**Project kick-off: universal bevel protractor**

Toolmakers and inspectors need a hand tool that measures and sets the angle between two faces of a workpiece. We will make a universal bevel protractor for them: a stock, a sliding blade and a circular scale. Plan on 3,000 a year.

What it must do:

- Read to 5 minutes of arc, with a total error within 5 minutes anywhere on the scale.
- Enlarge the reading 1.5 times, without a separate glass.
- Swing at least 300° at one blade setting. The remaining angles may need the blade moved along.
- Let the blade slide at least 120 mm while fully supported, and come out without tools.
- Hold its angle, once locked, against 5 N across the blade's tip at the longest reach.
- Stay where it is put when unlocked, in any attitude, with no adjustment for wear.
- Offer a slow adjustment of at most 50° per turn, needing no more than 8 N from a finger. It must not hinder quick swings.
- Allow the zero to be reset by half a degree either way without dismantling.

What it must fit:

- A case pocket of 150 x 80 x 28 mm with the blade out. Mass with the blade is 300 g at most.
- Our blade section: 16 mm wide and 2 mm thick, with a central groove 2.6 mm wide and 1 mm deep in one face.
- Our height-gauge holder and acute-angle attachment, which grip a stock 16 mm wide and 7.5 mm thick.

It will be used on benches and machines, with oily hands and some coolant splash.

We are a precision measuring-tool shop. This volume does not carry press dies, and our moulder limits clear parts to 6 mm thick.

The designer's answer:

**1. Turn the brief into loads**

The blade's tip sets the loads. With the 184 mm blade chosen below, the tip stands up to 165 mm along the blade from the pivot. The lock must therefore hold 5 N x 0.165 m = 0.83 N m. The unlocked blade weighs about 39 g. With its centre up to 79 mm from the pivot, it turns the swivel with 0.03 N m.

**2. Pass the blade through the stock**

A solid stock in the blade's plane blocks the swing at both its edges. A blade running over the stock avoids that, but rises 5 mm and takes the tool from 25 to 30 mm high, past the 28 mm pocket.

I split the stock into two 2.5 mm leaves with 2.5 mm spacers between them. That makes the required 7.5 mm, and the 2 mm blade passes with 0.25 mm clear on each side. The lower leaf is one piece with the round body. Two rivets with 4.03 mm shanks are pressed through 4 mm holes, so they also locate the leaves. Chamfers of 0.5 mm lead the blade into the slot.

**3. Pull the blade against a flat**

A screw pressing down on the blade leaves its direction to side play: 0.05 mm over 19 mm is 9 minutes. Instead, a threaded hook reaches into the blade's groove. A thumb nut draws it up a 30° ramp, which pulls the blade's edge against a ground flat on the swivel disc, 21 mm from the pivot.

The blade's shorter edge is 158.8 mm long. Less the arm's 19 mm wide cheeks, that leaves 139.8 mm of supported travel. At the end of that travel, 5 N at the tip tries to lever the blade off its flat. Holding it takes 5 x 174.8 / 9.5 = 92 N, so the hook is designed for 100 N. Whether fingers on the 11 mm nut pull it that hard has yet to be measured.

**4. Read 5 minutes with a vernier**

At the dial's 27.65 mm reading radius, 5 minutes is 0.040 mm. Lines 0.1 mm wide would run together. The dial therefore carries 360 one-degree lines, and the vernier has 12 divisions over 23° on each side of zero. Each division is 1°55', which is 5 minutes short of two degrees. Both scales lie level, with a 0.15 mm gap between them.

The vernier slides round a shoulder on the disc. Its slots allow 0.5 mm each way at 22.3 mm radius, or 1.3°. Two 3.2 mm holes in the body's back meet its screws at the reading zero.

**5. Centre both scales on one axis**

The disc's honed 7 mm bore turns on a ground journal with 0.004 to 0.016 mm of play. The largest offset, 0.008 mm at 27.5 mm radius, is 1.0 minute. A hub on the disc extends the straight bearing to 4.0 mm and locates the blade arm. A ground rim in a register ground true to the pivot bore could centre the dial, but its play can add 0.013 mm of offset. Opposite sides can then differ by 2 x 0.021 mm, which is 5.3 minutes. Instead, the register is 0.2 mm wider than the dial, and a jig that grips the journal centres the dial while its glue sets. The jig's tapered rim fills the dial's bore, so no play counts there.

The journal's play leaves 2.0 minutes between opposite sides, and the errors of jig, dividing and working edges have to fit in the other 3. I allow the jig 0.004 mm of offset, which is 1.0 minute, and the lines 0.005 mm from the bore's centre, which is 1.3. That leaves 0.7 for the spacing of the lines and for the working edges. But 0.01 mm out of parallel, which the edges' tolerances allow, is 0.6 minutes over the stock's 54 mm inner edge and 0.2 over the blade. Those tolerances must be tightened before release.

**6. Use one friction face for drag and lock**

A phenolic ring, 31.5 mm outside and 26 mm inside, is bonded in the disc and runs on the fixed gear.

- **Unlocked:** a 12 N/mm coil spring, squeezed 3.7 mm, gives about 45 N. Drag is 45 x 0.35 x 14.4 mm = 0.23 N m. Wear of 0.1 mm costs 3 % of it. A stiff spring washer giving the same force over 0.2 mm would lose half.
- **Locked:** 0.4 N m on the M6 x 0.75 knob gives about 265 N. The ring then holds 265 x 0.35 x 14.4 mm = 1.3 N m.
- **Locked with oil on the ring:** friction of 0.15 leaves only 0.57 N m of that, against 0.83. Turning the knob with 0.4 x 0.83 / 0.57 = 0.58 N m would only just hold, and half as much again, 0.87 N m, allows for friction of 0.1. At 0.15 the ring then holds 576 x 0.15 x 14.4 mm = 1.2 N m.

Oily fingers slip on a round rim, so the lock knob has four wings, 28 mm across. Two fingers pushing 11 mm from its axis need 0.87 / (2 x 0.011) = 40 N each. With four wings, two opposite ones are always free of the lens. They pass 1.2 mm inside it and 1 mm above the fine knob.

A washer keyed to the pivot keeps the knob's twist from moving the angle.

**7. Engage the fine drive only when wanted**

A worm would block quick swings. A pinion always in mesh would spin its knob 8.7 turns for each turn of the blade. I let a spring hold a 10-tooth pinion 0.3 mm above the fixed 87-tooth gear. Pushing its knob down 2.3 mm meshes them, and one knob turn moves the blade 41°. Both sets of teeth have pointed ends, so they turn each other aside instead of butting.

The return spring is 1.3 N/mm. It is squeezed 2.2 mm at rest and 4.5 mm when pushed, so it gives 2.9 to 5.9 N.

**8. Strengthen the lens**

An acrylic lens with 65 mm radii is 5.8 mm thick and has a focal length near 67 mm. About 17 mm above the scale it enlarges 1.3 times. Reaching 1.5 times takes radii near 50 mm. In a lens 34 mm wide, each face then falls 3 mm over the 17 mm half-width, and with a 1.2 mm edge the lens is 7 mm thick, beyond the moulder's limit. Raising the lens with 65 mm radii by 5 mm would also do it, but it would then stand above the lock knob and take the knocks when the tool lies face down.

The lens therefore has 50 mm radii and is 30 mm wide, where 2 x 2.3 + 1.2 = 5.8 mm. Its focal length is 52 mm. Its top stands 1 mm below the lock knob's, which puts its lower principal plane 17.8 mm above the scale. It then enlarges 52 / (52 - 17.8) = 1.5 times. For an eye 250 mm straight above, the vernier's end lines fall about 1 mm behind the lens's rim, so the eye has to move some 15 mm aside for them. Whether that serves, and whether the full 1.5 times is reached, has to be tried.

**Making 3,000 a year**

- **Body, stock bar, blade (420 stainless):** laser blanks, milled, hardened and ground. The two stock leaves have their edges ground while pinned together, and stay a pair.
- **Swivel disc (420):** turned with pocket and bore in one chucking, then milled, hardened, honed and ground. A shallow relief beside the blade's flat gives the wheel room.
- **Blade arm (420):** milled from bar. The nest for the hook is open, with round corners for the cutter.
- **Pivot, gear, pinion, clamp piece (420):** turned, with teeth hobbed or flats milled, then hardened. The pinion's shaft is below its root circle, so the cutter runs out freely.
- **Dial and vernier (304):** laser-cut, round edges ground, lines engraved, chromed.
- **Knobs and keyed washer (11SMnPb30):** turned and blackened. Four round gaps milled in the lock knob's head leave its wings.
- **Spacers (303), bush (brass), rivets (C10C):** turned.
- **Lens bracket (420 sheet):** cut, bent soft, then hardened.
- **Lens:** injection moulded with draft. This is the one mould.
- **Friction ring and aluminium cap:** cut from sheet.
- **Springs:** coiled to size.

Bought parts are one 2 x 4 mm spring pin, seven M2 screws and one large-headed M3 stop screw.

**Assembly**

1. Rivet the stock bar and spacers to their own body.
2. Press in the pivot from the back, then the pin and the gear. Bond in the dial, with the jig on the journal until the glue has set.
3. Put the hook up through the arm, and add its spring and nut.
4. Fit bush, friction ring, pinion, return spring and fine knob to the disc.
5. Screw arm and vernier to the disc from below.
6. Grease the journal and lower the disc onto it.
7. Add keyed washer, drag spring, lock knob, stop screw and cap.
8. Slide in the blade, set the zero, and fit the bracket with its lens. Its screws go in through the gaps between the lock knob's wings.

**Check against the brief**

| Target | Verdict |
|---|---|
| Read to 5 minutes | Met: 12 vernier divisions of 1°55' |
| Error within 5 minutes | To be tested: 2.0 minutes from the journal, 1.0 from the jig and 1.3 from off-centre lines leave 0.7 for the lines' spacing and the working edges, which must first get closer tolerances |
| Enlarge 1.5 times | To be tested: 52 / (52 - 17.8) = 1.5 times, with the eye moved aside for the end lines |
| Swing 300° | Met: 332°, with the blade's centre at least 31 mm to one side |
| Supported travel 120 mm, no tools | Met: 139.8 mm |
| Hold 5 N at the tip | To be tested against 0.83 N m: 1.3 N m dry, and 1.2 N m with oil on the ring if the knob is turned with 0.87 N m. The blade's clamp must also be shown to pull with 92 N |
| Stay put unlocked | Met: 0.23 N m dry, and 45 x 0.15 x 14.4 mm = 0.10 N m with oil on the ring, against 0.03 |
| Slow adjustment, 50° and 8 N | Angle met: 41°. Force to be tested: 5.9 N down with about 4 N round the knob's rim makes 7 N together |
| Reset zero by 0.5° | Met: 1.3° each way |
| Pocket 150 x 80 x 28 mm | Met: 135 x 72 x 25 mm |
| Mass 300 g | Met: about 278 g |
| Blade section and attachments | Met: 16 x 2 mm and 16 x 7.5 mm |
| Oil and coolant | To be tested |

The trade-offs, of which the lock's slip, the fine drive's teeth and thin sheet stay open:

- Nothing is sealed. If oil brings the ring's friction down to 0.15, a light 0.4 N m on the lock knob holds only 0.57 N m and the lock can slip. It then needs the firm 0.87 N m that the wings are for. If oily fingers can't give that, the ring needs a lining that grips better in oil.
- A wing of the lock knob can stand over the inner 1.6 mm of the fine knob until the lock knob is turned a little.
- The blackened knobs need oiling.
- The fine drive has no slip clutch. Forcing it against a blocked blade could load the teeth to an estimated 600 MPa, still to be tested. If they fail, a clutch must be added.
- The thumb nut comes right off after about seven turns.
- Sheet thinner than 2.5 mm can slip into the stock's slot, and sheet up to 3.5 mm thick can sink into its chamfered mouth. I have to ask whether the tool must measure any. If so, the stock needs a removable flat shoe that bridges the slot.

Release waits for closer tolerances on the working edges, for the answer on thin sheet, and for the tests of the error, the lens, the lock both dry and oily, the blade's clamp, the fine drive's force and teeth, and the tool's resistance to oil and coolant.

design.py (build123d, millimetres) builds the pieces and their assembly, and ends with product, the parts list, where each made piece names the folder of its shop programs. Its other words: bodies: what moves as one, the first standing still; joins: how the copies of a body hold; joints: a tree, each at 0 in the pose drawn; after: joints that move first; holds_by: the pair that keeps a setting, or hand, or load; stops: copies that meet at the end of a range; couples: gears, screws, belts and cables; springs: their two ends; order: each copy with the way it comes from, and how far; show: about six seconds of the product at work; comes_out: pulls right out; yearly: how many are made in a year; spec: the ratings, loads, sizes and flows of such a product; turn: leaves its place by turning; tolerances: datums, sizes and fits that matter, by piece.

FILE: design.py
"""Universal bevel protractor with 5-minute vernier, push-in fine adjustment and magnifier."""
from math import acos, atan2, cos, degrees, hypot, pi, radians, sin, tan

from build123d import *


# Body and stock
BODY_D, LEAF_T = 70, 2.5
STOCK_END, STOCK_IN, STOCK_OUT = 100, 21, 37    # from the pivot; the blade's edges lie as far out
STOCK_MID = (STOCK_IN + STOCK_OUT) / 2
HEEL_X = 1
RELIEF_END, RELIEF_DEPTH = 46, 0.8
NOSE_X, NOSE_R = 12.5, 37.8
NOTCH_X, NOTCH_R, NOTCH_DEPTH = 85, 1.5, 0.7
NOTCH_AT = (NOTCH_X, NOTCH_DEPTH - NOTCH_R - STOCK_OUT)
RIVETS = [(70, -STOCK_MID), (93, -STOCK_MID)]
RIVET_HEAD_D, RIVET_SEAT_D, RIVET_MARK_D = 7, 7.2, 1.2
RIVET_D, RIVET_HEAD_T, RIVET_TAIL_D = 4, 1, 5.5    # the fitted shanks dowel the two leaves to each other
SPACER_D, SPACER_BORE, SPACER_T = 8, 4.2, 2.5    # the blade swings through the slot between the leaves
MOUTH = 0.5    # chamfers that lead the blade into that slot and under the arm
STOCK_T = 2 * LEAF_T + SPACER_T
PAD_D, CHANNEL_D, CHANNEL_Z = 32, 56, 1    # the gear's pad, and the vernier's ring channel
ACCESS_D = 3.2    # holes in the back that meet the vernier's screws at the reading zero

# Scales
DIAL_D, DIAL_BORE = 67.5, 55.3
DIAL_T, VERNIER_T, SCALE_Z = 0.5, 0.6, 2.4    # the scales lie level, sunk below the rim
PAD_Z = SCALE_Z - DIAL_T
DIAL_PLAY = 0.2    # lets a jig on the journal centre the dial by its bore while the glue sets
TICK_W, TICK_DEPTH, TICK_LENGTHS = 0.1, 0.09, (1.4, 2, 2.8)
VERNIER_DIVISIONS, VERNIER_SPAN = 12, 23
INDEX_W, INDEX_L, INDEX_TIP = 1, 1.3, 1.5    # arrowhead on the vernier's zero
VERNIER_ARC, VERNIER_BORE = 120, 38.4    # it slides round a shoulder of the disc to set the zero
ZERO_SLOT_L, ZERO_SLOT_W, RECESS_W, RECESS_ARC = 3, 2.3, 18, 124    # room for a degree each way
DIAL_TICKS = [(n, TICK_LENGTHS[(n % 5 == 0) + (n % 10 == 0)]) for n in range(360)]
VERNIER_TICKS = [(n * VERNIER_SPAN / VERNIER_DIVISIONS - 90, TICK_LENGTHS[(n % 3 == 0) + (n % 6 == 0)])
                 for n in range(-VERNIER_DIVISIONS, VERNIER_DIVISIONS + 1)]

# Fasteners
M2, M2_PITCH, M2_CLEAR, M2_SINK = 2, 0.4, 2.2, 3.4    # for JCIS 10-70 instrument screws
M3, M3_PITCH = 3, 0.5
PIN_D, PIN_L, PIN_WALL = 2, 4, 0.4    # ISO 8752 spring pin
EDGE = 0.3    # usual chamfer
PRESS, LIGHT_PRESS, KNURL_PRESS, PLAY = 0.03, 0.02, 0.08, 0.03    # on the shafts' diameters

# Fine adjustment
MODULE, GEAR_TEETH, PINION_TEETH, SHIFT, BACKLASH = 0.4, 87, 10, 0.4, 0.03
GEAR_LEAD, PINION_LEAD, LEAD_PAST = 0.65, 0.7, 0.1    # vees that point the tooth ends, cut past the root
GEAR_FACE, GEAR_T, GEAR_HUB_D, GEAR_PIN = 2.1, 2.3, 25.2, (9.5, 0)
FINE_AT = (-MODULE * (GEAR_TEETH + PINION_TEETH) / 2, 0)
PINION_FACE, PINION_SHAFT_D, PINION_SHOULDER = 2.1, 3, 10.5
STUB_D, STUB_L, STUB_HOLE_DEPTH = 2.5, 2.7, 3.3    # knurled end that the fine knob is pressed on
BUSH_SEAT_D, BUSH_FLANGE_D, BUSH_NECK_D, BUSH_ROOM_D = 7, 7.7, 4.6, 5.4
BUSH_SEAT_L, BUSH_FLANGE_L, BUSH_NECK_L, BUSH_ROOM_DEPTH = 2.7, 2.5, 3, 2.1
SPRING_D, SPRING_WIRE, SPRING_COILS, SPRING_FREE = 6, 0.5, 2.5, 7.5    # 3 N at rest
FINE_STROKE = 2.3    # at rest the pinion stands 0.3 clear of the gear
SPRING_FITTED = BUSH_NECK_L + FINE_STROKE
FINE_KNOB_D, FINE_HUB_D, FINE_KNOB_H, FINE_KNOB_Z, SMALL_HEAD_H = 14, 10, 9.5, 9.5, 3.5
SKIRT_BORE, SKIRT_DEPTH = 8.1, SPRING_FITTED

# Swivel disc and blade arm: x runs along the blade, y towards it
DISC_D, DISC_TOP_D, DISC_TOP = 55, 46.6, 7
DISC_Z = SCALE_Z - VERNIER_T
DISC_T = DISC_TOP - DISC_Z
CHORD_Y, CHORD_SLOPE = -20.4, 14
POCKET_D = 36.2    # covers the gear
HUB_D, HUB_H = 9, 1.8    # lengthens the bearing and pilots the arm
FRICTION_D, FRICTION_BORE, FRICTION_T = 31.5, 26, 0.5    # dry lining, bonded to the disc; runs on the gear
THRUST_Z = PAD_Z + GEAR_FACE + FRICTION_T
POCKET_DEPTH = THRUST_Z - DISC_Z
VERNIER_SCREWS = [(-17, -14.5), (17, -14.5)]
ACCESS_HOLES = [(-x, -y) for x, y in VERNIER_SCREWS]
BRACKET_SCREWS = [(-8, -11), (8, -11)]
ARM_FIX_R, ARM_SCREW_SUNK = 6.3, 0.3    # screwed from the gear pocket
ARM_SCREWS = [(ARM_FIX_R * sin(radians(a)), ARM_FIX_R * cos(radians(a))) for a in (0, 120, 240)]
ARM_W, ARM_T, ARM_REACH = 19, 2, 33.3
ARM_TOP = DISC_TOP + ARM_T

# Blade: it runs between the disc's ledge and the arm's cheeks, in the middle of the stock's slot
BLADE_L, BLADE_W, BLADE_T, BLADE_ENDS = 184, STOCK_OUT - STOCK_IN, 2, (45, 60)
GROOVE_W, GROOVE_DEPTH = 2.6, 1
BLADE_Z, BLADE_TOP = (STOCK_T - BLADE_T) / 2, (STOCK_T + BLADE_T) / 2
FLOAT, CHEEK_Y = 0.04, 21.2    # the blade's play under the cheeks, and where they begin
LEDGE_T, CHEEK_H = BLADE_Z - DISC_Z, DISC_TOP - BLADE_TOP - FLOAT
GUTTER_W, GUTTER_DEPTH = 2.5, 0.15    # grinding relief in the seat's corner

# Blade clamp: the thumb nut draws a threaded hook up a ramp in the arm, and so the blade against its seat
CLAMP_Y = 24.9
CLAMP_AT = (0, CLAMP_Y)
CLAMP_KNOB_D, CLAMP_HUB_D, CLAMP_KNOB_H = 11, 8, 9
RAMP, TAKE_UP = 30, 0.3    # the ramp's lean; the hook's spare travel, up and down
JAW_D, JAW_BACK = 11, 3
TONGUE_W, TONGUE_L, TONGUE_LEAD = 1.5, 5, 15    # beyond its straight face it falls back, as a lead-in
TONGUE_Y, TONGUE_H = STOCK_MID - GROOVE_W / 2 - CLAMP_Y, GROOVE_DEPTH - TAKE_UP
JAW_TOP = DISC_TOP - BLADE_TOP - TAKE_UP
RAMP_Y = CLAMP_Y + TONGUE_Y + TONGUE_W - (DISC_TOP - BLADE_TOP) * tan(radians(RAMP))
NEST_W, NEST_R, DRAW_HOLE, SHANK_D, SHANK_TOP = 12.6, 1.6, 4, 3.4, 5.5
DRAW_THREAD_START, DRAW_TOP, NUT_THREAD_END = 6.5, 10.7, 7.2
CLAMP_ROOM_D, CLAMP_ROOM_DEPTH = 5.7, 3    # for the spring that keeps the opened hook up and the blade in
CLAMP_SPRING_D, CLAMP_SPRING_WIRE, CLAMP_SPRING_COILS, CLAMP_SPRING_FREE = 5.4, 0.4, 3, 6.5    # 2 N

# Pivot and centre lock
PIVOT_D, PIVOT_HEAD_D, PIVOT_HEAD_T, PIVOT_SEAT_Z = 7, 10, 0.6, 0.7
PIVOT_PLAY = 0.01    # ground journal in a honed bore, both hardened and greased
JOURNAL_TOP, THREAD_START, PIVOT_TOP = 10.5, 14, 22.5
FLAT_START = DISC_TOP + HUB_H
STUD_D, STUD_PITCH = 6, 0.75    # ISO fine thread M6 x 0.75
KEY_FLAT, KEY_PLAY = 3.05, 0.03    # flat on the journal for the keyed washer
STOP_DEPTH, STOP_ROOM_D, LOCK_LIFT = 6, 10, 0.5    # for the stop screw
WASHER_T = 2
LOCK_KNOB_D, LOCK_HUB_D, LOCK_KNOB_H, LOCK_HEAD_H = 28, 15, 14, 5
WING_ROOT_R, WING_GAP_R = 10, 8    # round gaps leave four wings, which pass inside the lens and over the fine knob
LOCK_Z = ARM_TOP + WASHER_T
DRAG_ROOM_D, DRAG_ROOM_DEPTH = 10, 5.8    # for the spring that seats the unlocked swivel with 45 N
DRAG_SPRING_D, DRAG_SPRING_WIRE, DRAG_SPRING_COILS, DRAG_SPRING_FREE = 9.6, 1.1, 2, 10
CAP_D, CAP_SEAT_D, CAP_T = 17, 17.3, 0.5

# Magnifier
LENS_W, LENS_BACK, LENS_Y, LENS_Z, LENS_H = 30, -15.2, -25, 17, 7
LENS_R, LENS_T = 50, 5.8
LENS_RIM, LENS_HEEL, DRAFT = 1.2, 3.3, 1.5
BRACKET_W, BRACKET_T, BRACKET_TOE, BRACKET_CLEAR_R, BEND_R = 22.5, 0.8, -7, 10.2, 1.2
UPRIGHT_Y, SOCKET_DEPTH, GLUE_LINE = -16.8, 3.5, 0.1
BEND_SLOT_X, BEND_SLOT_Y, BEND_SLOT_W, BEND_SLOT_TOP = 4.8, -12, 1.4, 4

ANGLE, BLADE_SHIFT = 45, 6

Z, BELOW = [0, 0, 1], [0, 0, -1]
UP = (Align.CENTER, Align.CENTER, Align.MIN)
DOWN = (Align.CENTER, Align.CENTER, Align.MAX)


def ticks(marks, edge_d, z):
    """Engraved vees across a scale's reading edge."""
    vee = Face(Wire.make_polygon([(0, 0, -TICK_DEPTH), (0, TICK_W, TICK_DEPTH), (0, -TICK_W, TICK_DEPTH)]))
    return [Rot(0, 0, angle) * Pos(edge_d / 2 - length, 0, z) * Solid.extrude(vee, (2 * length, 0, 0))
            for angle, length in marks]


def tip_diameter(teeth, shift):
    return MODULE * (teeth + 2 + 2 * shift)


def root_radius(teeth, shift):
    return tip_diameter(teeth, shift) / 2 - 2.25 * MODULE


def rims(part, *circles):
    """The circular edges of the given (diameter, height)."""
    return [e for e in part.edges().filter_by(GeomType.CIRCLE)
            if any(abs(2 * e.radius - d) + abs(e.arc_center.Z - z) < 1e-4 for d, z in circles)]


def gear_outline(teeth, shift):
    """20 degree involute teeth, the first on +x."""
    pressure = radians(20)
    base, tip = MODULE * teeth / 2 * cos(pressure), tip_diameter(teeth, shift) / 2
    root = root_radius(teeth, shift)
    half = (pi / 2 + 2 * shift * tan(pressure) - BACKLASH / MODULE) / teeth + tan(pressure) - pressure
    foot = max(base, root)
    flank = [Vector(r, 0).rotate(Axis.Z, degrees(half - tan(acos(base / r)) + acos(base / r)))
             for r in (foot, (foot + tip) / 2, tip)]
    with BuildLine() as tooth:
        RadiusArc(flank[-1], (tip, 0), tip)
        ThreePointArc(*flank)
        heel = flank[0] * (root / foot)
        if foot > root:
            Line(flank[0], heel)
        RadiusArc(Vector(root, 0).rotate(Axis.Z, 180 / teeth), heel, root)
        mirror(about=Plane.XZ)
    return Face(Wire([e.rotate(Axis.Z, n * 360 / teeth) for n in range(teeth) for e in tooth.edges()]))


def tooth_leads(teeth, shift, depth):
    """90 degree vees, sunk from z = 0 along the gaps; they leave a ridge on the end of each tooth."""
    with BuildPart() as vee:
        with BuildSketch(Plane.YZ) as half:
            Polygon((0, -depth), (2 * depth, depth), (0, depth), align=None)
        revolve(revolution_arc=180)
        with BuildSketch(Plane.YZ):
            add(half.sketch_local)
            mirror(about=Plane.YZ)
        extrude(amount=3 * MODULE)
    at_root = Pos(root_radius(teeth, shift) - LEAD_PAST) * vee.part
    return [Rot(0, 0, (n + 0.5) * 360 / teeth) * at_root for n in range(teeth)]


def slot_mouth(leaf, z):
    """The two working edges and the end of a stock leaf, on its face at z."""
    return [e for e in leaf.edges().filter_by_position(Axis.Z, z - 0.01, z + 0.01)
            if round(-e.center().Y, 2) in (STOCK_IN, STOCK_OUT) or round(e.center().X, 2) == STOCK_END]


def body_outline():
    relief = -STOCK_IN - RELIEF_DEPTH
    with BuildSketch() as plan:
        Circle(BODY_D / 2)
        Polygon((-HEEL_X, 0), (-HEEL_X, 3 * HEEL_X - STOCK_OUT), (HEEL_X, -STOCK_OUT), (STOCK_END, -STOCK_OUT),
                (STOCK_END, -STOCK_IN), (RELIEF_END, -STOCK_IN), (RELIEF_END, relief), (BODY_D / 2, relief),
                (BODY_D / 2, 0), align=None)
    return plan.sketch


def make_body():
    with BuildPart() as body:
        extrude(body_outline(), LEAF_T)
        chamfer(slot_mouth(body, LEAF_T), MOUTH)
        with BuildSketch(Plane.XY.offset(PAD_Z)):
            Circle(DIAL_D / 2)
        with BuildSketch(Plane.XY.offset(CHANNEL_Z)):
            Circle(CHANNEL_D / 2)
            Circle(PAD_D / 2, mode=Mode.SUBTRACT)
        extrude(amount=LEAF_T, mode=Mode.SUBTRACT)
        with Locations(Rot(180, 0, 0)):
            CounterBoreHole(PIVOT_D / 2, PIVOT_HEAD_D / 2 + EDGE, PIVOT_SEAT_Z)
        with Locations(GEAR_PIN):
            Hole(PIN_D / 2)
        with Locations(*ACCESS_HOLES):
            Hole(ACCESS_D / 2)
        with Locations(*RIVETS), Locations(Rot(180, 0, 0)):
            CounterSinkHole(RIVET_D / 2, RIVET_TAIL_D / 2, counter_sink_angle=90)
    return body.part


def stock_bar_outline():
    with BuildSketch() as plan:
        add(body_outline())
        with Locations((NOSE_X, -STOCK_OUT)):
            Rectangle(STOCK_END, BLADE_W, align=Align.MIN, mode=Mode.INTERSECT)
        with Locations((0, -STOCK_IN - RELIEF_DEPTH)):
            Rectangle(RELIEF_END, RELIEF_DEPTH, align=Align.MIN, mode=Mode.SUBTRACT)
        Circle(NOSE_R, mode=Mode.SUBTRACT)
    return plan.sketch


def make_stock_bar():
    with BuildPart() as bar:
        extrude(stock_bar_outline(), LEAF_T)
        chamfer(slot_mouth(bar, 0), MOUTH)
        with Locations(NOTCH_AT):
            Hole(NOTCH_R)
        with Locations((0, 0, LEAF_T)), Locations(*RIVETS):
            CounterBoreHole(RIVET_D / 2, RIVET_SEAT_D / 2, RIVET_HEAD_T)
        chamfer(rims(bar, (RIVET_SEAT_D, LEAF_T)), EDGE)
    return bar.part


def ring(outside, bore, height):
    with BuildPart() as piece:
        Cylinder(outside / 2, height, align=UP)
        Hole(bore / 2)
    return piece.part


def make_stock_spacer():
    return ring(SPACER_D, SPACER_BORE, SPACER_T)


def rivet_blank(spare):
    with BuildPart() as blank:
        with Locations((0, 0, STOCK_T)):
            Cylinder(RIVET_HEAD_D / 2, RIVET_HEAD_T, align=DOWN)
            Cylinder((RIVET_D + PRESS) / 2, STOCK_T + spare, align=DOWN)
            Cone(0, RIVET_MARK_D / 2, RIVET_MARK_D / 2, align=DOWN, mode=Mode.SUBTRACT)
        chamfer(rims(blank, (RIVET_HEAD_D, STOCK_T), (RIVET_D + PRESS, -spare)), EDGE)
    return blank.part


def make_stock_rivet():
    """As set: the tail is peened flush into the body's countersink."""
    with BuildPart() as rivet:
        add(rivet_blank(0))
        Cone(RIVET_TAIL_D / 2, RIVET_D / 2, (RIVET_TAIL_D - RIVET_D) / 2, align=UP)
    return rivet.part


def make_dial_ring():
    with BuildPart() as dial:
        add(ring(DIAL_D - DIAL_PLAY, DIAL_BORE, DIAL_T))
        add(ticks(DIAL_TICKS, DIAL_BORE, DIAL_T), mode=Mode.SUBTRACT, clean=False)
    return dial.part


def vernier_outline(stock=0):
    with BuildSketch() as plan:
        Circle(DISC_D / 2 + stock)
        Circle(VERNIER_BORE / 2 - stock, mode=Mode.SUBTRACT)
        corner = Vector(0, -2 * DISC_D).rotate(Axis.Z, VERNIER_ARC / 2)
        Polygon((0, 0), (-corner.X, corner.Y), corner, align=None, mode=Mode.INTERSECT)
        with Locations(*[Location((x, y), degrees(atan2(y, x)) + 90) for x, y in VERNIER_SCREWS]):
            SlotOverall(ZERO_SLOT_L, ZERO_SLOT_W, mode=Mode.SUBTRACT)
    return plan.sketch


def make_vernier():
    with BuildPart() as vernier:
        extrude(vernier_outline(), VERNIER_T)
        add(ticks(VERNIER_TICKS, DISC_D, VERNIER_T), mode=Mode.SUBTRACT)
        with BuildSketch(Plane.XY.offset(VERNIER_T)), Locations((0, INDEX_TIP - DISC_D / 2)):
            Polygon((0, 0), (INDEX_W / 2, INDEX_L), (-INDEX_W / 2, INDEX_L), align=None)
        extrude(amount=-TICK_DEPTH / 2, mode=Mode.SUBTRACT)
    return vernier.part


def make_pivot():
    """z = 0 is the back of the body."""
    with BuildPart() as pivot:
        with Locations((0, 0, PIVOT_SEAT_Z)):
            Cylinder(PIVOT_HEAD_D / 2, PIVOT_HEAD_T, align=DOWN)
            Cylinder((PIVOT_D + LIGHT_PRESS) / 2, PAD_Z + GEAR_FACE - PIVOT_SEAT_Z, align=UP)
            Cylinder((PIVOT_D - PIVOT_PLAY) / 2, JOURNAL_TOP - PIVOT_SEAT_Z, align=UP)
            Cylinder(STUD_D / 2, PIVOT_TOP - PIVOT_SEAT_Z, align=UP)
        chamfer(rims(pivot, (PIVOT_D - PIVOT_PLAY, JOURNAL_TOP)), EDGE)
        chamfer(rims(pivot, (STUD_D, PIVOT_TOP)), 1.5 * EDGE)
        with Locations((0, KEY_FLAT, FLAT_START)):
            Box(PIVOT_D, PIVOT_D, PIVOT_TOP, align=(Align.CENTER, Align.MIN, Align.MIN), mode=Mode.SUBTRACT)
        with Locations((0, 0, PIVOT_TOP)):
            Hole(M3 / 2, STOP_DEPTH)
            Hole((M3 - M3_PITCH) / 2, STOP_DEPTH + 3 * M3_PITCH)
    return pivot.part


def make_gear():
    """Its low hub keeps the journal's grease from the friction ring."""
    with BuildPart() as gear:
        extrude(gear_outline(GEAR_TEETH, -SHIFT), GEAR_FACE, dir=Z)
        with Locations((0, 0, GEAR_FACE)):
            add(tooth_leads(GEAR_TEETH, -SHIFT, GEAR_LEAD), mode=Mode.SUBTRACT, clean=False)
        Cylinder(GEAR_HUB_D / 2, GEAR_T, align=UP)
        Hole(PIVOT_D / 2)
        chamfer(rims(gear, (PIVOT_D, 0)), EDGE)
        with Locations(GEAR_PIN):
            Hole(PIN_D / 2)
    return gear.part


def make_friction_ring():
    return ring(FRICTION_D, FRICTION_BORE, FRICTION_T)


def make_swivel_disc():
    with BuildPart() as disc:
        Cylinder(DISC_D / 2, VERNIER_T, align=UP)
        with Locations((0, 0, VERNIER_T)):
            Cone(DISC_D / 2, DISC_TOP_D / 2, DISC_T - VERNIER_T, align=UP)
        Cylinder((HUB_D - PLAY) / 2, DISC_T + HUB_H, align=UP)
        Cylinder(POCKET_D / 2, POCKET_DEPTH, align=UP, mode=Mode.SUBTRACT)
        Hole(PIVOT_D / 2)
        chamfer(rims(disc, (HUB_D - PLAY, DISC_T + HUB_H), (PIVOT_D, POCKET_DEPTH)), EDGE)
        # The blade's seat and ledge; the bevel's foot leads the blade onto it
        with BuildSketch(Plane.YZ), Locations((STOCK_IN, LEDGE_T)):
            Rectangle(BLADE_W, DISC_T, align=Align.MIN)
            Rectangle(GUTTER_W, GUTTER_DEPTH, align=(Align.MIN, Align.MAX))
        extrude(amount=DISC_D, both=True, mode=Mode.SUBTRACT)
        # The vernier's recess, and the sloping chord that bares it
        with BuildSketch():
            with BuildLine() as middle:
                CenterArc((0, 0), (VERNIER_BORE + RECESS_W) / 2, -90 - RECESS_ARC / 2, RECESS_ARC)
            SlotArc(middle.edge(), RECESS_W)
        extrude(amount=VERNIER_T, mode=Mode.SUBTRACT)
        split(bisect_by=Plane((0, CHORD_Y, 0), z_dir=(0, 1, -tan(radians(CHORD_SLOPE)))))
        with Locations(FINE_AT):
            Hole(BUSH_SEAT_D / 2)
        with Locations(*VERNIER_SCREWS, *BRACKET_SCREWS):
            Hole(M2 / 2)
        with Locations(*ARM_SCREWS), Locations(Location((0, 0, POCKET_DEPTH), (180, 0, 0))):
            CounterSinkHole(M2_CLEAR / 2, M2_SINK / 2 + ARM_SCREW_SUNK, counter_sink_angle=90)
    return disc.part


def nest_floor():
    """The floor of the hook's nest in the arm; its walls lean outward, and the far one is the ramp."""
    with BuildSketch() as floor, Locations((0, CHEEK_Y)):
        RectangleRounded(NEST_W, 2 * (RAMP_Y - CHEEK_Y), NEST_R)
    return floor.sketch


def make_blade_arm():
    with BuildPart() as arm:
        with BuildSketch():
            Circle(ARM_W / 2)
            Rectangle(ARM_W, ARM_REACH, align=(Align.CENTER, Align.MIN))
        extrude(amount=ARM_T)
        # The cheeks round the nest hold the blade down
        with BuildSketch(), Locations((0, (CHEEK_Y + ARM_REACH) / 2)):
            Rectangle(ARM_W, ARM_REACH - CHEEK_Y)
        extrude(amount=-CHEEK_H)
        chamfer(arm.edges().filter_by(Axis.Y).group_by(Axis.Z)[0], MOUTH)
        extrude(nest_floor(), -CHEEK_H, taper=-RAMP, mode=Mode.SUBTRACT)
        Hole(HUB_D / 2)
        with Locations(CLAMP_AT):
            Hole(DRAW_HOLE / 2)
        with Locations(*ARM_SCREWS):
            Hole(M2 / 2)
    return arm.part


def blade_outline():
    with BuildSketch() as plan:
        left, right = (BLADE_L / 2 - BLADE_W / tan(radians(end)) for end in BLADE_ENDS)
        Polygon((-left, -BLADE_W / 2), (right, -BLADE_W / 2), (BLADE_L / 2, BLADE_W / 2),
                (-BLADE_L / 2, BLADE_W / 2), align=None)
    return plan.sketch


def make_blade():
    with BuildPart() as blade:
        extrude(blade_outline(), BLADE_T)
        with Locations((0, 0, BLADE_T)):
            Box(BLADE_L, GROOVE_W, GROOVE_DEPTH, align=DOWN, mode=Mode.SUBTRACT)
    return blade.part


def tongue_face():
    """In plan, the face that pulls on the wall of the blade's groove, with its lead-in at each end."""
    back = TONGUE_Y + (JAW_D - TONGUE_L) / 2 * tan(radians(TONGUE_LEAD))
    return [(JAW_D / 2, back), (TONGUE_L / 2, TONGUE_Y), (-TONGUE_L / 2, TONGUE_Y), (-JAW_D / 2, back)]


def make_clamp_piece():
    """The threaded hook; z = 0 is the top of the blade."""
    with BuildPart() as hook:
        with Locations((0, 0, JAW_TOP)):
            Cylinder(JAW_D / 2, JAW_TOP + TONGUE_H, align=DOWN)
        split(bisect_by=Plane((0, TONGUE_Y + TONGUE_W, 0), z_dir=(0, -1, -tan(radians(RAMP)))))
        split(bisect_by=Plane.XZ.offset(JAW_BACK), keep=Keep.BOTTOM)
        with BuildSketch(Plane.XY.offset(TAKE_UP)):
            Polygon(*tongue_face(), (-JAW_D, -JAW_D), (JAW_D, -JAW_D), align=None)
        extrude(amount=-GROOVE_DEPTH, mode=Mode.SUBTRACT)
        with Locations((0, 0, JAW_TOP)):
            Cylinder(SHANK_D / 2, SHANK_TOP - JAW_TOP, align=UP)
            Cylinder(M3 / 2, DRAW_TOP - JAW_TOP, align=UP)
        chamfer(rims(hook, (M3, DRAW_TOP)), EDGE)
    return hook.part


def make_pinion():
    tip = tip_diameter(PINION_TEETH, SHIFT)
    with BuildPart() as pinion:
        Cylinder(tip / 2, PINION_FACE, align=UP)
        chamfer(rims(pinion, (tip, 0)), EDGE)
        extrude(gear_outline(PINION_TEETH, SHIFT), PINION_FACE, dir=Z, mode=Mode.INTERSECT)
        with Locations(Rot(180, 0, 0)):
            add(tooth_leads(PINION_TEETH, SHIFT, PINION_LEAD), mode=Mode.SUBTRACT, clean=False)
        Cylinder((PINION_SHAFT_D - PLAY) / 2, PINION_SHOULDER, align=UP)
        Cylinder((STUB_D + KNURL_PRESS) / 2, PINION_SHOULDER + STUB_L, align=UP)
        chamfer(rims(pinion, (STUB_D + KNURL_PRESS, PINION_SHOULDER + STUB_L)), EDGE)
    return pinion.part


def make_pinion_bush():
    """z = 0 is the underside of the flange. The pinion rests up in the counterbore."""
    with BuildPart() as bush:
        Cylinder((BUSH_SEAT_D + PRESS) / 2, BUSH_SEAT_L, align=DOWN)
        Cylinder(BUSH_FLANGE_D / 2, BUSH_FLANGE_L, align=UP)
        Cylinder(BUSH_NECK_D / 2, BUSH_FLANGE_L + BUSH_NECK_L, align=UP)
        with Locations(Location((0, 0, -BUSH_SEAT_L), (180, 0, 0))):
            CounterBoreHole(PINION_SHAFT_D / 2, BUSH_ROOM_D / 2, BUSH_ROOM_DEPTH)
        chamfer(rims(bush, (BUSH_SEAT_D + PRESS, -BUSH_SEAT_L), (PINION_SHAFT_D, BUSH_ROOM_DEPTH - BUSH_SEAT_L)), EDGE)
    return bush.part


def make_return_spring():
    return ring(SPRING_D, SPRING_D - 2 * SPRING_WIRE, SPRING_FITTED)


def make_clamp_spring():
    return ring(CLAMP_SPRING_D, CLAMP_SPRING_D - 2 * CLAMP_SPRING_WIRE, CLAMP_ROOM_DEPTH)


def make_drag_spring():
    return ring(DRAG_SPRING_D, DRAG_SPRING_D - 2 * DRAG_SPRING_WIRE, DRAG_ROOM_DEPTH)


def knob(head_d, head_h, hub_d, height):
    # The head's rim is knurled on the lathe and drawn plain
    with BuildPart() as blank:
        Cylinder(hub_d / 2, height, align=UP)
        with Locations((0, 0, height)):
            Cylinder(head_d / 2, head_h, align=DOWN)
        chamfer(rims(blank, (head_d, height), (head_d, height - head_h), (hub_d, 0)), EDGE)
    return blank.part


def make_clamp_knob():
    with BuildPart() as piece:
        add(knob(CLAMP_KNOB_D, SMALL_HEAD_H, CLAMP_HUB_D, CLAMP_KNOB_H))
        Hole(CLAMP_ROOM_D / 2, CLAMP_ROOM_DEPTH)
        Hole(M3 / 2, NUT_THREAD_END)
        Hole((M3 - M3_PITCH) / 2, NUT_THREAD_END + 2 * M3_PITCH)
    return piece.part


def make_fine_knob():
    with BuildPart() as piece:
        add(knob(FINE_KNOB_D, SMALL_HEAD_H, FINE_HUB_D, FINE_KNOB_H))
        Hole(SKIRT_BORE / 2, SKIRT_DEPTH)
        Hole(STUB_D / 2, SKIRT_DEPTH + STUB_HOLE_DEPTH)
    return piece.part


def make_lock_knob():
    """Its hollow hub holds the drag spring, and its rim bears on the keyed washer."""
    with BuildPart() as piece:
        add(knob(LOCK_KNOB_D, LOCK_HEAD_H, LOCK_HUB_D, LOCK_KNOB_H))
        with Locations((0, 0, LOCK_KNOB_H)), PolarLocations(WING_ROOT_R + WING_GAP_R, 4, 45):
            CounterSinkHole(WING_GAP_R, WING_GAP_R + EDGE, counter_sink_angle=90)
        Hole(STUD_D / 2)
        Hole(DRAG_ROOM_D / 2, DRAG_ROOM_DEPTH)
        with Locations((0, 0, LOCK_KNOB_H)):
            Hole(STOP_ROOM_D / 2, LOCK_Z + LOCK_KNOB_H - PIVOT_TOP + LOCK_LIFT)
            Hole(CAP_SEAT_D / 2, CAP_T)
    return piece.part


def make_cap():
    with BuildPart() as cap:
        Cylinder(CAP_D / 2, CAP_T, align=UP)
    return cap.part


def key_hole():
    with BuildSketch() as hole:
        Circle(PIVOT_D / 2 + KEY_PLAY)
        split(bisect_by=Plane.XZ.offset(-KEY_FLAT - KEY_PLAY))
    return hole.sketch


def make_keyed_washer():
    with BuildPart() as washer:
        Cylinder(LOCK_HUB_D / 2, WASHER_T, align=UP)
        chamfer(rims(washer, (LOCK_HUB_D, WASHER_T)), EDGE)
        extrude(key_hole(), WASHER_T, mode=Mode.SUBTRACT)
    return washer.part


def bracket_foot(back, slot_end):
    """The bracket in plan, from its toes to y = back; two slots ease the bend."""
    with BuildSketch() as foot:
        with Locations((0, BRACKET_TOE)):
            Rectangle(BRACKET_W, BRACKET_TOE - back, align=(Align.CENTER, Align.MAX))
        Circle(BRACKET_CLEAR_R, mode=Mode.SUBTRACT)
        fillet(foot.vertices().group_by(Axis.Y)[-1], 2.5)
        with Locations(*BRACKET_SCREWS):
            Circle(M2_CLEAR / 2 + 0.1, mode=Mode.SUBTRACT)
        with Locations((0, (BEND_SLOT_Y + slot_end) / 2)), GridLocations(2 * BEND_SLOT_X, 0, 2, 1):
            SlotCenterToCenter(BEND_SLOT_Y - slot_end, BEND_SLOT_W, rotation=90, mode=Mode.SUBTRACT)
    return foot.sketch


def make_lens_bracket():
    back, height = UPRIGHT_Y - BRACKET_T / 2, LENS_Z + SOCKET_DEPTH - DISC_TOP
    with BuildPart() as bracket:
        with BuildSketch(Plane.YZ) as section:
            with Locations((back, 0)):
                Rectangle(BRACKET_TOE - back, BRACKET_T, align=Align.MIN)
                Rectangle(BRACKET_T, height, align=Align.MIN)
            fillet(section.vertices().sort_by_distance((back + BRACKET_T, BRACKET_T))[0], BEND_R)
            fillet(section.vertices().sort_by_distance((back, 0))[0], BEND_R + BRACKET_T)
        extrude(amount=BRACKET_W / 2, both=True)
        with BuildSketch():
            Rectangle(BRACKET_W, -2 * back)
            add(bracket_foot(back, back), mode=Mode.SUBTRACT)
        extrude(amount=BEND_SLOT_TOP, mode=Mode.SUBTRACT)
        with BuildSketch(Plane.XZ), Locations((0, BEND_SLOT_TOP)), GridLocations(2 * BEND_SLOT_X, 0, 2, 1):
            Circle(BEND_SLOT_W / 2)
        extrude(amount=-back, mode=Mode.SUBTRACT)
    return bracket.part


def lens_hollow():
    """The room inside the rim, and the socket for the bracket in the rim's thick heel."""
    with BuildPart() as hollow:
        with BuildSketch() as plan:
            Circle(BODY_D / 2 - LENS_RIM)
            with Locations((0, LENS_BACK - LENS_HEEL)):
                Rectangle(LENS_W - 2 * LENS_RIM, BODY_D, align=(Align.CENTER, Align.MAX), mode=Mode.INTERSECT)
            fillet(plan.vertices(), 0.8)
        extrude(amount=LENS_H, taper=DRAFT)
        with Locations((0, LENS_Y, LENS_H - LENS_T + LENS_R)):
            Sphere(LENS_R, rotation=(90, 0, 0), mode=Mode.SUBTRACT)
        fillet(hollow.faces().filter_by(GeomType.SPHERE).edges(), 0.4)
        with BuildSketch(), Locations((0, UPRIGHT_Y)):
            Rectangle(BRACKET_W + 4 * GLUE_LINE, BRACKET_T + 2 * GLUE_LINE)
        extrude(amount=SOCKET_DEPTH, taper=0.5)
    return hollow.part


def make_magnifier():
    with BuildPart() as lens:
        with BuildSketch() as plan:
            Circle(BODY_D / 2)
            with Locations((0, LENS_BACK)):
                Rectangle(LENS_W, BODY_D, align=(Align.CENTER, Align.MAX), mode=Mode.INTERSECT)
            fillet(plan.vertices(), 0.8)
        extrude(amount=LENS_H + 1, taper=DRAFT)
        with Locations((0, LENS_Y, LENS_H - LENS_R)):
            Sphere(LENS_R, rotation=(90, 0, 0), mode=Mode.INTERSECT)
        add(lens_hollow(), mode=Mode.SUBTRACT)
    return lens.part


def cross_recess(d):
    with BuildPart() as cross:
        Cone(d / 8, d / 2, d / 2, align=DOWN)
        with GridLocations(1.25 * d, 1.25 * d, 2, 2):
            Box(d, d, 2 * d, mode=Mode.SUBTRACT)
    return cross.part


def round_head_screw(d, length, head_d, head_h, rounding, recess):
    with BuildPart() as screw:
        Cylinder(head_d / 2, head_h, align=UP)
        fillet(rims(screw, (head_d, head_h)), rounding)
        Cylinder(d / 2, length, align=DOWN)
        with Locations((0, 0, head_h)):
            add(recess, mode=Mode.SUBTRACT)
    return screw.part


def make_bracket_screw():
    """ISO 7045 M2 x 3."""
    return round_head_screw(M2, 3, 4, 1.6, 0.8, cross_recess(M2))


def make_vernier_screw():
    """JCIS 10-70 pan head instrument screw M2 x 4, type 2."""
    return round_head_screw(M2, 4, 3.5, 0.6, 0.3, cross_recess(M2))


def make_stop_screw():
    """DIN 921 M3 x 5."""
    return round_head_screw(M3, 5, 8, 1.8, 0.6, Box(8, 0.8, 0.9, align=DOWN))


def make_sunk_screw():
    """JCIS 10-70 countersunk instrument screw M2 x 4, with a head of 3."""
    with BuildPart() as screw:
        Cone(M2 / 2, M2_SINK / 2, (M2_SINK - M2) / 2, align=DOWN)
        Cylinder(1.5, 1, align=DOWN, mode=Mode.INTERSECT)
        Cylinder(M2 / 2, 4, align=DOWN)
        add(cross_recess(M2), mode=Mode.SUBTRACT)
    return screw.part


def make_spring_pin():
    """As fitted: it is 2.3 across when free."""
    with BuildPart() as pin:
        add(ring(PIN_D, PIN_D - 2 * PIN_WALL, PIN_L))
        chamfer(rims(pin, (PIN_D, 0), (PIN_D, PIN_L)), 0.2)
        Box(PIN_D, 0.2, PIN_L, align=(Align.MIN, Align.CENTER, Align.MIN), mode=Mode.SUBTRACT)
    return pin.part


SWIVEL = Rot(0, 0, ANGLE)
FINE, CLAMP = SWIVEL * Pos(*FINE_AT), SWIVEL * Pos(*CLAMP_AT)
RATIO = GEAR_TEETH / PINION_TEETH
SPRING_Z = DISC_TOP + BUSH_FLANGE_L
PINION_Z = DISC_TOP - BUSH_SEAT_L + BUSH_ROOM_DEPTH - PINION_FACE

if __name__ == "__main__":
    spacer, rivet = make_stock_spacer(), make_stock_rivet()
    sunk_screw, vernier_screw, bracket_screw = make_sunk_screw(), make_vernier_screw(), make_bracket_screw()
    head_down = Rot(180, 0, 0)
    in_phase = Rot(0, 0, (ANGLE + 180) * RATIO + 180 / PINION_TEETH)
    assembly = Compound(children=[
        Location() * make_body(),  # Body-1
        Pos(0, 0, LEAF_T + SPACER_T) * make_stock_bar(),  # Stock bar-1
        *[Pos(*at, LEAF_T) * spacer for at in RIVETS],  # Stock spacer
        *[Pos(*at) * rivet for at in RIVETS],  # Stock rivet
        Pos(0, 0, SCALE_Z - DIAL_T) * make_dial_ring(),  # Dial ring-1
        Location() * make_pivot(),  # Pivot-1
        Pos(0, 0, PAD_Z) * make_gear(),  # Gear-1
        Pos(*GEAR_PIN, PAD_Z + GEAR_T - PIN_L) * make_spring_pin(),  # Spring pin-1
        Pos(0, 0, THRUST_Z - FRICTION_T) * make_friction_ring(),  # Friction ring-1
        SWIVEL * Pos(0, 0, DISC_Z) * make_swivel_disc(),  # Swivel disc-1
        SWIVEL * Pos(0, 0, DISC_Z) * make_vernier(),  # Vernier-1
        *[SWIVEL * Pos(*at, DISC_Z) * head_down * vernier_screw for at in VERNIER_SCREWS],  # Vernier screw
        FINE * Pos(0, 0, DISC_TOP) * make_pinion_bush(),  # Pinion bush-1
        FINE * Pos(0, 0, PINION_Z) * in_phase * make_pinion(),  # Pinion-1
        FINE * Pos(0, 0, SPRING_Z) * make_return_spring(),  # Return spring-1
        FINE * Pos(0, 0, FINE_KNOB_Z) * make_fine_knob(),  # Fine knob-1
        SWIVEL * Pos(0, 0, DISC_TOP) * make_blade_arm(),  # Blade arm-1
        *[SWIVEL * Pos(*at, THRUST_Z + ARM_SCREW_SUNK) * head_down * sunk_screw for at in ARM_SCREWS],  # Sunk screw
        CLAMP * Pos(0, 0, BLADE_TOP) * make_clamp_piece(),  # Clamp piece-1
        CLAMP * Pos(0, 0, ARM_TOP) * make_clamp_spring(),  # Clamp spring-1
        CLAMP * Pos(0, 0, ARM_TOP) * make_clamp_knob(),  # Clamp knob-1
        SWIVEL * Pos(BLADE_SHIFT, STOCK_MID, BLADE_Z) * make_blade(),  # Blade-1
        Pos(0, 0, ARM_TOP) * make_keyed_washer(),  # Keyed washer-1
        Pos(0, 0, LOCK_Z) * make_drag_spring(),  # Drag spring-1
        SWIVEL * Pos(0, 0, LOCK_Z) * make_lock_knob(),  # Lock knob-1
        Pos(0, 0, PIVOT_TOP) * make_stop_screw(),  # Stop screw, thread lock-1
        Pos(0, 0, LOCK_Z + LOCK_KNOB_H - CAP_T) * make_cap(),  # Cap-1
        SWIVEL * Pos(0, 0, DISC_TOP) * make_lens_bracket(),  # Lens bracket-1
        *[SWIVEL * Pos(*at, DISC_TOP + BRACKET_T) * bracket_screw for at in BRACKET_SCREWS],  # Bracket screw
        SWIVEL * Pos(0, 0, LENS_Z) * make_magnifier(),  # Magnifier-1
    ])


def point(place, z):
    return list((place * Pos(0, 0, z)).position)


def swing_to(x, y, edge):
    """The swing that lays a line along the blade, so far from the pivot, over a point of the stock."""
    return degrees(acos(edge / hypot(x, y)) + atan2(y, x)) - 90 - ANGLE


ALONG, ACROSS = list(SWIVEL.x_axis.direction), list(SWIVEL.y_axis.direction)
SWING = [swing_to(*RIVETS[1], STOCK_IN - SPACER_D / 2), swing_to(*RIVETS[0], STOCK_OUT + SPACER_D / 2) + 360]
LOCK_OPEN, CLAMP_OPEN = 360 * LOCK_LIFT / STUD_PITCH, 360
NUT_OFF = 360 * (BLADE_TOP + DRAW_TOP - ARM_TOP - CLAMP_ROOM_DEPTH) / M3_PITCH
DOWN_RAMP, DRAW = list((SWIVEL * Rot(RAMP + 180, 0, 0)).z_axis.direction), TAKE_UP / cos(radians(RAMP))


def made(folder, material, finish, **more):
    return {"folder": folder, "material": material, "finish": finish, **more}


def thread(male, d, pitch, start, end):
    return [{"male": male, "d": d, "pitch": pitch, "from": [0, 0, start], "to": [0, 0, end]}]


def put(*copies, way=Z, travel=30):
    return {"put": list(copies), "from": way, "travel": travel}


HARD, TURNED, SHEET = "stainless steel 420", "stainless steel 303", "stainless steel 304"
KNOB_STEEL, BRASS, LINING = "free-cutting steel 11SMnPb30", "brass C360", "phenolic laminate"
BRIGHT, BLACK, SATIN, MATT = "stainless steel", "blackened steel", "#b3bccb satin chrome", "#ece9e2 matt chrome"

product = {
    "name": "Universal bevel protractor",
    "yearly": 3000,
    "pieces": {
        "Body": made("body", HARD, BRIGHT),
        "Stock bar": made("stock_bar", HARD, BRIGHT),
        "Stock spacer": made("stock_spacer", TURNED, BRIGHT),
        "Stock rivet": made("stock_rivet", "cold-heading steel C10C", BLACK, set=True),
        "Dial ring": made("dial_ring", SHEET, MATT, inside=BLACK),
        "Pivot": made("pivot", HARD, BRIGHT, threads=thread(True, STUD_D, STUD_PITCH, THREAD_START, PIVOT_TOP)),
        "Gear": made("gear", HARD, BRIGHT),
        "Friction ring": made("friction_ring", LINING, "brown plastic"),
        "Swivel disc": made("swivel_disc", HARD, SATIN),
        "Vernier": made("vernier", SHEET, MATT, inside=BLACK),
        "Pinion bush": made("pinion_bush", BRASS, "brass"),
        "Pinion": made("pinion", HARD, BRIGHT),
        "Return spring": made("return_spring", SHEET, BRIGHT),
        "Fine knob": made("fine_knob", KNOB_STEEL, BLACK),
        "Blade arm": made("blade_arm", HARD, SATIN),
        "Clamp piece": made("clamp_piece", HARD, BRIGHT,
                            threads=thread(True, M3, M3_PITCH, DRAW_THREAD_START, DRAW_TOP)),
        "Clamp spring": made("clamp_spring", SHEET, BRIGHT),
        "Clamp knob": made("clamp_knob", KNOB_STEEL, BLACK,
                           threads=thread(False, M3, M3_PITCH, CLAMP_ROOM_DEPTH, NUT_THREAD_END)),
        "Blade": made("blade", HARD, BRIGHT, inside=BLACK),
        "Keyed washer": made("keyed_washer", KNOB_STEEL, BLACK),
        "Drag spring": made("drag_spring", "spring steel", BLACK),
        "Lock knob": made("lock_knob", KNOB_STEEL, BLACK,
                          threads=thread(False, STUD_D, STUD_PITCH, DRAG_ROOM_DEPTH, PIVOT_TOP - LOCK_LIFT - LOCK_Z)),
        "Cap": made("cap", "aluminium 5052-H32", "dark grey paint"),
        "Lens bracket": made("lens_bracket", HARD, BRIGHT),
        "Magnifier": made("magnifier", "acrylic", "clear"),
        "Spring pin": {"bought": "ISO 8752 slotted spring pin 2x4", "material": "stainless spring steel 301",
                       "finish": BRIGHT, "grams": 0.06},
        "Sunk screw": {"bought": "JCIS 10-70 countersunk cross-recess screw M2x4, thread lock", "material": SHEET,
                       "finish": BRIGHT, "grams": 0.1, "threads": thread(True, M2, M2_PITCH, -0.7, -4)},
        "Bracket screw": {"bought": "ISO7045 M2x3", "finish": BRIGHT},
        "Vernier screw": {"bought": "JCIS 10-70 pan head cross-recess screw M2x4, type 2", "material": SHEET,
                          "finish": BRIGHT, "grams": 0.12, "threads": thread(True, M2, M2_PITCH, 0, -4)},
        "Stop screw, thread lock": {"bought": "DIN 921 slotted screw with large head M3x5", "material": SHEET,
                                    "finish": BRIGHT, "grams": 0.9, "threads": thread(True, M3, M3_PITCH, 0, -5)},
    },
    "bodies": {
        "frame": ["Body-1"],
        "swivel": ["Swivel disc-1", "Friction ring-1", "Vernier-1", "Vernier screw-1", "Vernier screw-2",
                   "Pinion bush-1", "Return spring-1", "Blade arm-1", "Sunk screw-1", "Sunk screw-2", "Sunk screw-3",
                   "Clamp spring-1", "Lens bracket-1", "Bracket screw-1", "Bracket screw-2", "Magnifier-1"],
        "lock knob": ["Lock knob-1", "Cap-1"],
        "fine knob": ["Pinion-1", "Fine knob-1"],
        "clamp piece": ["Clamp piece-1"],
        "clamp knob": ["Clamp knob-1"],
        "blade": ["Blade-1"],
    },
    "joins": [
        ["Pivot-1", "Body-1", "press"], ["Gear-1", "Pivot-1", "press"],
        ["Spring pin-1", "Body-1", "press"], ["Spring pin-1", "Gear-1", "press"],
        ["Dial ring-1", "Body-1", "glue"],
        ["Stock rivet-1", "Stock bar-1", "press"], ["Stock rivet-2", "Stock bar-1", "press"],
        ["Stock rivet-1", "Body-1", "stake"], ["Stock rivet-2", "Body-1", "stake"],
        ["Pinion bush-1", "Swivel disc-1", "press"], ["Friction ring-1", "Swivel disc-1", "glue"],
        ["Fine knob-1", "Pinion-1", "press"],
        ["Cap-1", "Lock knob-1", "glue"], ["Magnifier-1", "Lens bracket-1", "glue"],
    ],
    "joints": [
        {"name": "lock", "type": "screw", "on": "frame", "moves": "lock knob", "at": [0, 0, LOCK_Z], "axis": Z,
         "pitch": STUD_PITCH, "range": [0, LOCK_OPEN]},
        # The pivot has no stop: at this reach the blade's long end meets the spacers, and slid the other way it
        # covers the rest of the 360 degrees
        {"name": "swing", "type": "hinge", "on": "frame", "moves": "swivel", "at": [0, 0, THRUST_Z], "axis": Z,
         "range": SWING, "after": {"lock": LOCK_OPEN, "reach": 30}, "holds_by": ["Friction ring-1", "Gear-1"]},
        {"name": "fine", "type": "turn-slide", "on": "swivel", "moves": "fine knob", "at": point(FINE, DISC_TOP),
         "axis": Z, "range": {"slide": [-FINE_STROKE, 0], "turn": [RATIO * end for end in SWING]}},
        # With the nut open, an entering blade pushes the hook down its ramp
        {"name": "draw", "type": "slide", "on": "swivel", "moves": "clamp piece", "at": point(CLAMP, DISC_TOP),
         "axis": DOWN_RAMP, "range": [0, DRAW], "after": {"clamp": CLAMP_OPEN}},
        {"name": "clamp", "type": "screw", "on": "clamp piece", "moves": "clamp knob", "at": point(CLAMP, ARM_TOP),
         "axis": Z, "pitch": M3_PITCH, "range": [0, NUT_OFF], "comes_out": True},
        # Within this range the blade lies on its seat; beyond it, it slides out at either end
        {"name": "reach", "type": "slide", "on": "swivel", "moves": "blade", "at": point(CLAMP, BLADE_Z),
         "axis": ALONG, "range": [-80, 60], "after": {"clamp": CLAMP_OPEN}, "comes_out": True,
         "holds_by": ["Clamp piece-1", "Blade-1"]},
    ],
    # Holds only while the fine knob is pushed in; with the knob up the swivel turns alone
    "couples": [{"follows": "fine.turn", "drive": "swing", "ratio": RATIO, "between": ["Pinion-1", "Gear-1"]}],
    "stops": [
        {"joint": "lock", "at": 0, "between": ["Lock knob-1", "Keyed washer-1"]},
        {"joint": "lock", "at": LOCK_OPEN, "between": ["Lock knob-1", "Stop screw, thread lock-1"]},
        {"joint": "swing", "at": SWING[0], "between": ["Blade-1", "Stock spacer-2"]},
        {"joint": "swing", "at": SWING[1], "between": ["Blade-1", "Stock spacer-1"]},
        {"joint": "fine.slide", "at": 0, "between": ["Pinion-1", "Pinion bush-1"]},
        {"joint": "fine.slide", "at": -FINE_STROKE, "between": ["Fine knob-1", "Pinion bush-1"]},
        {"joint": "clamp", "at": 0, "between": ["Clamp knob-1", "Blade arm-1"]},
        *[{"joint": "draw", "at": end, "between": ["Clamp piece-1", "Blade-1"]} for end in (0, DRAW)],
    ],
    "springs": [
        {"copy": "Return spring-1", "from": ["swivel", point(FINE, SPRING_Z)],
         "to": ["fine knob", point(FINE, SPRING_Z + SPRING_FITTED)]},
        {"copy": "Clamp spring-1", "from": ["swivel", point(CLAMP, ARM_TOP)],
         "to": ["clamp knob", point(CLAMP, ARM_TOP + CLAMP_ROOM_DEPTH)]},
        {"copy": "Drag spring-1", "from": ["frame", [0, 0, LOCK_Z]],
         "to": ["lock knob", [0, 0, LOCK_Z + DRAG_ROOM_DEPTH]]},
    ],
    "order": [
        {"put": ["Body-1"]}, put("Stock spacer-1", "Stock spacer-2"), put("Stock bar-1"),
        put("Stock rivet-1", "Stock rivet-2"),
        put("Pivot-1", way=BELOW), put("Spring pin-1"), put("Gear-1"), put("Dial ring-1"),
        {"group": "arm", "steps": [
            {"put": ["Blade arm-1"]}, put("Clamp piece-1", way=BELOW), put("Clamp spring-1"), put("Clamp knob-1")]},
        {"group": "swivel", "steps": [
            {"put": ["Swivel disc-1"]}, put("Pinion bush-1"), put("Friction ring-1", way=BELOW),
            put("Pinion-1", way=BELOW), put("Return spring-1"), put("Fine knob-1"),
            put("@arm"), put("Sunk screw-1", "Sunk screw-2", "Sunk screw-3", way=BELOW),
            put("Vernier-1", way=BELOW), put("Vernier screw-1", "Vernier screw-2", way=BELOW)]},
        put("@swivel"), put("Keyed washer-1"), put("Drag spring-1"), put("Lock knob-1"),
        put("Stop screw, thread lock-1"), put("Cap-1"), put("Blade-1", way=ALONG, travel=130),
        {"group": "lens", "steps": [{"put": ["Lens bracket-1"]}, put("Magnifier-1")]},
        {"put": ["@lens"], "path": [[0, 0, 1], [-15 * n for n in ACROSS], [0, 0, 30]]},
        put("Bracket screw-1", "Bracket screw-2"),
    ],
    "show": [
        {"move": {"clamp": CLAMP_OPEN}, "seconds": 0.5}, {"move": {"reach": 30}, "seconds": 0.7},
        {"move": {"clamp": 0, "lock": LOCK_OPEN}, "seconds": 0.6}, {"move": {"swing": 180}, "seconds": 2.2},
        {"move": {"fine.slide": -FINE_STROKE}, "seconds": 0.3}, {"move": {"swing": 195}, "seconds": 1.2},
        {"move": {"fine.slide": 0}, "seconds": 0.3}, {"move": {"lock": 0}, "seconds": 0.5},
    ],
    "tolerances": {
        "Body": {"datums": [[STOCK_END / 2, -STOCK_MID, 0], [PIVOT_D / 2, 0, PAD_Z - 0.7], [60, -STOCK_OUT, 1]],
                 "features": [{"at": [PIVOT_D / 2, 0, PAD_Z - 0.7], "size": "H6"},
                              {"at": [0, DIAL_D / 2, SCALE_Z - DIAL_T / 2], "size": [0, 0.05], "position": 0.05},
                              {"at": [60, -STOCK_IN, 1], "place": 0.01},
                              *[{"at": [*at, 1.5], "size": "H6", "position": 0.02} for at in RIVETS]]},
        "Stock bar": {"datums": [[STOCK_END / 2, -STOCK_MID, 0], [60, -STOCK_OUT, 1.5]],
                      "features": [{"at": [60, -STOCK_IN, 1.5], "place": 0.01},
                                   *[{"at": [*at, 0.7], "size": "H6", "position": 0.02} for at in RIVETS]]},
        "together": [["Body", "Stock bar"]],
        "Dial ring": {"datums": [[0, (DIAL_D + DIAL_BORE) / 4, 0], [0, DIAL_BORE / 2, DIAL_T / 2]],
                      "features": [{"at": [0, DIAL_BORE / 2, DIAL_T / 2], "size": [0, 0.05]},
                                   {"at": [0, (DIAL_D - DIAL_PLAY) / 2, DIAL_T / 2], "size": [-0.05, 0],
                                    "position": 0.05}]},
        "Pivot": {"features": [{"at": [(PIVOT_D + LIGHT_PRESS) / 2, 0, PAD_Z], "size": "js5"},
                               {"at": [(PIVOT_D - PIVOT_PLAY) / 2, 0, DISC_TOP], "size": [0, 0.006]}]},
        "Swivel disc": {"datums": [[FRICTION_D / 2, 0, POCKET_DEPTH], [0, 0, DISC_T - 1], [0, STOCK_IN, 2]],
                        "features": [{"at": [0, 0, DISC_T - 1], "size": "H5", "ra": 0.2},
                                     {"at": [0, STOCK_IN, 2], "place": 0.02},
                                     {"at": [0, CLAMP_Y, LEDGE_T], "place": 0.01},
                                     {"at": [0, 15, DISC_T], "place": 0.01},
                                     {"at": [*FINE_AT, DISC_T - 1], "size": "H6", "position": 0.04}]},
        "Blade arm": {"datums": [[0, 15, 0], [0, 0, ARM_T / 2]],
                      "features": [{"at": [0, ARM_REACH - 1, -CHEEK_H], "place": 0.01}]},
        "Pinion bush": {"features": [{"at": [(BUSH_SEAT_D + PRESS) / 2, 0, -1], "size": "js6"}]},
        "Blade": {"datums": [[0, 0, 0], [0, -BLADE_W / 2, 1]],
                  "features": [{"at": [0, -GROOVE_W / 2, BLADE_T - GROOVE_DEPTH / 2], "place": 0.05},
                               {"at": [0, BLADE_W / 2, 1], "place": 0.01},
                               {"at": [0, BLADE_W / 4, BLADE_T], "place": 0.01}]},
    },
    "spec": {
        "size": [187, 133, 25], "grams": 278,
        "mates": [["Blade arm-1", "protractor blade 16 x 2"], ["Stock bar-1", "protractor stock 16 x 7.5"]],
        "work": [{"drive": "fine.turn", "by": "finger", "out": "swing", "travel": 330}],
        "loads": [{"on": "Blade-1", "newtons": 5, "way": [-n for n in ACROSS],
                   "at": point(SWIVEL * Pos(BLADE_SHIFT + BLADE_L / 2, STOCK_OUT), STOCK_T / 2)},
                  {"on": "Clamp piece-1", "newtons": 100, "way": ACROSS,
                   "at": point(CLAMP * Pos(0, TONGUE_Y), BLADE_TOP - TONGUE_H / 2)}],
    },
}
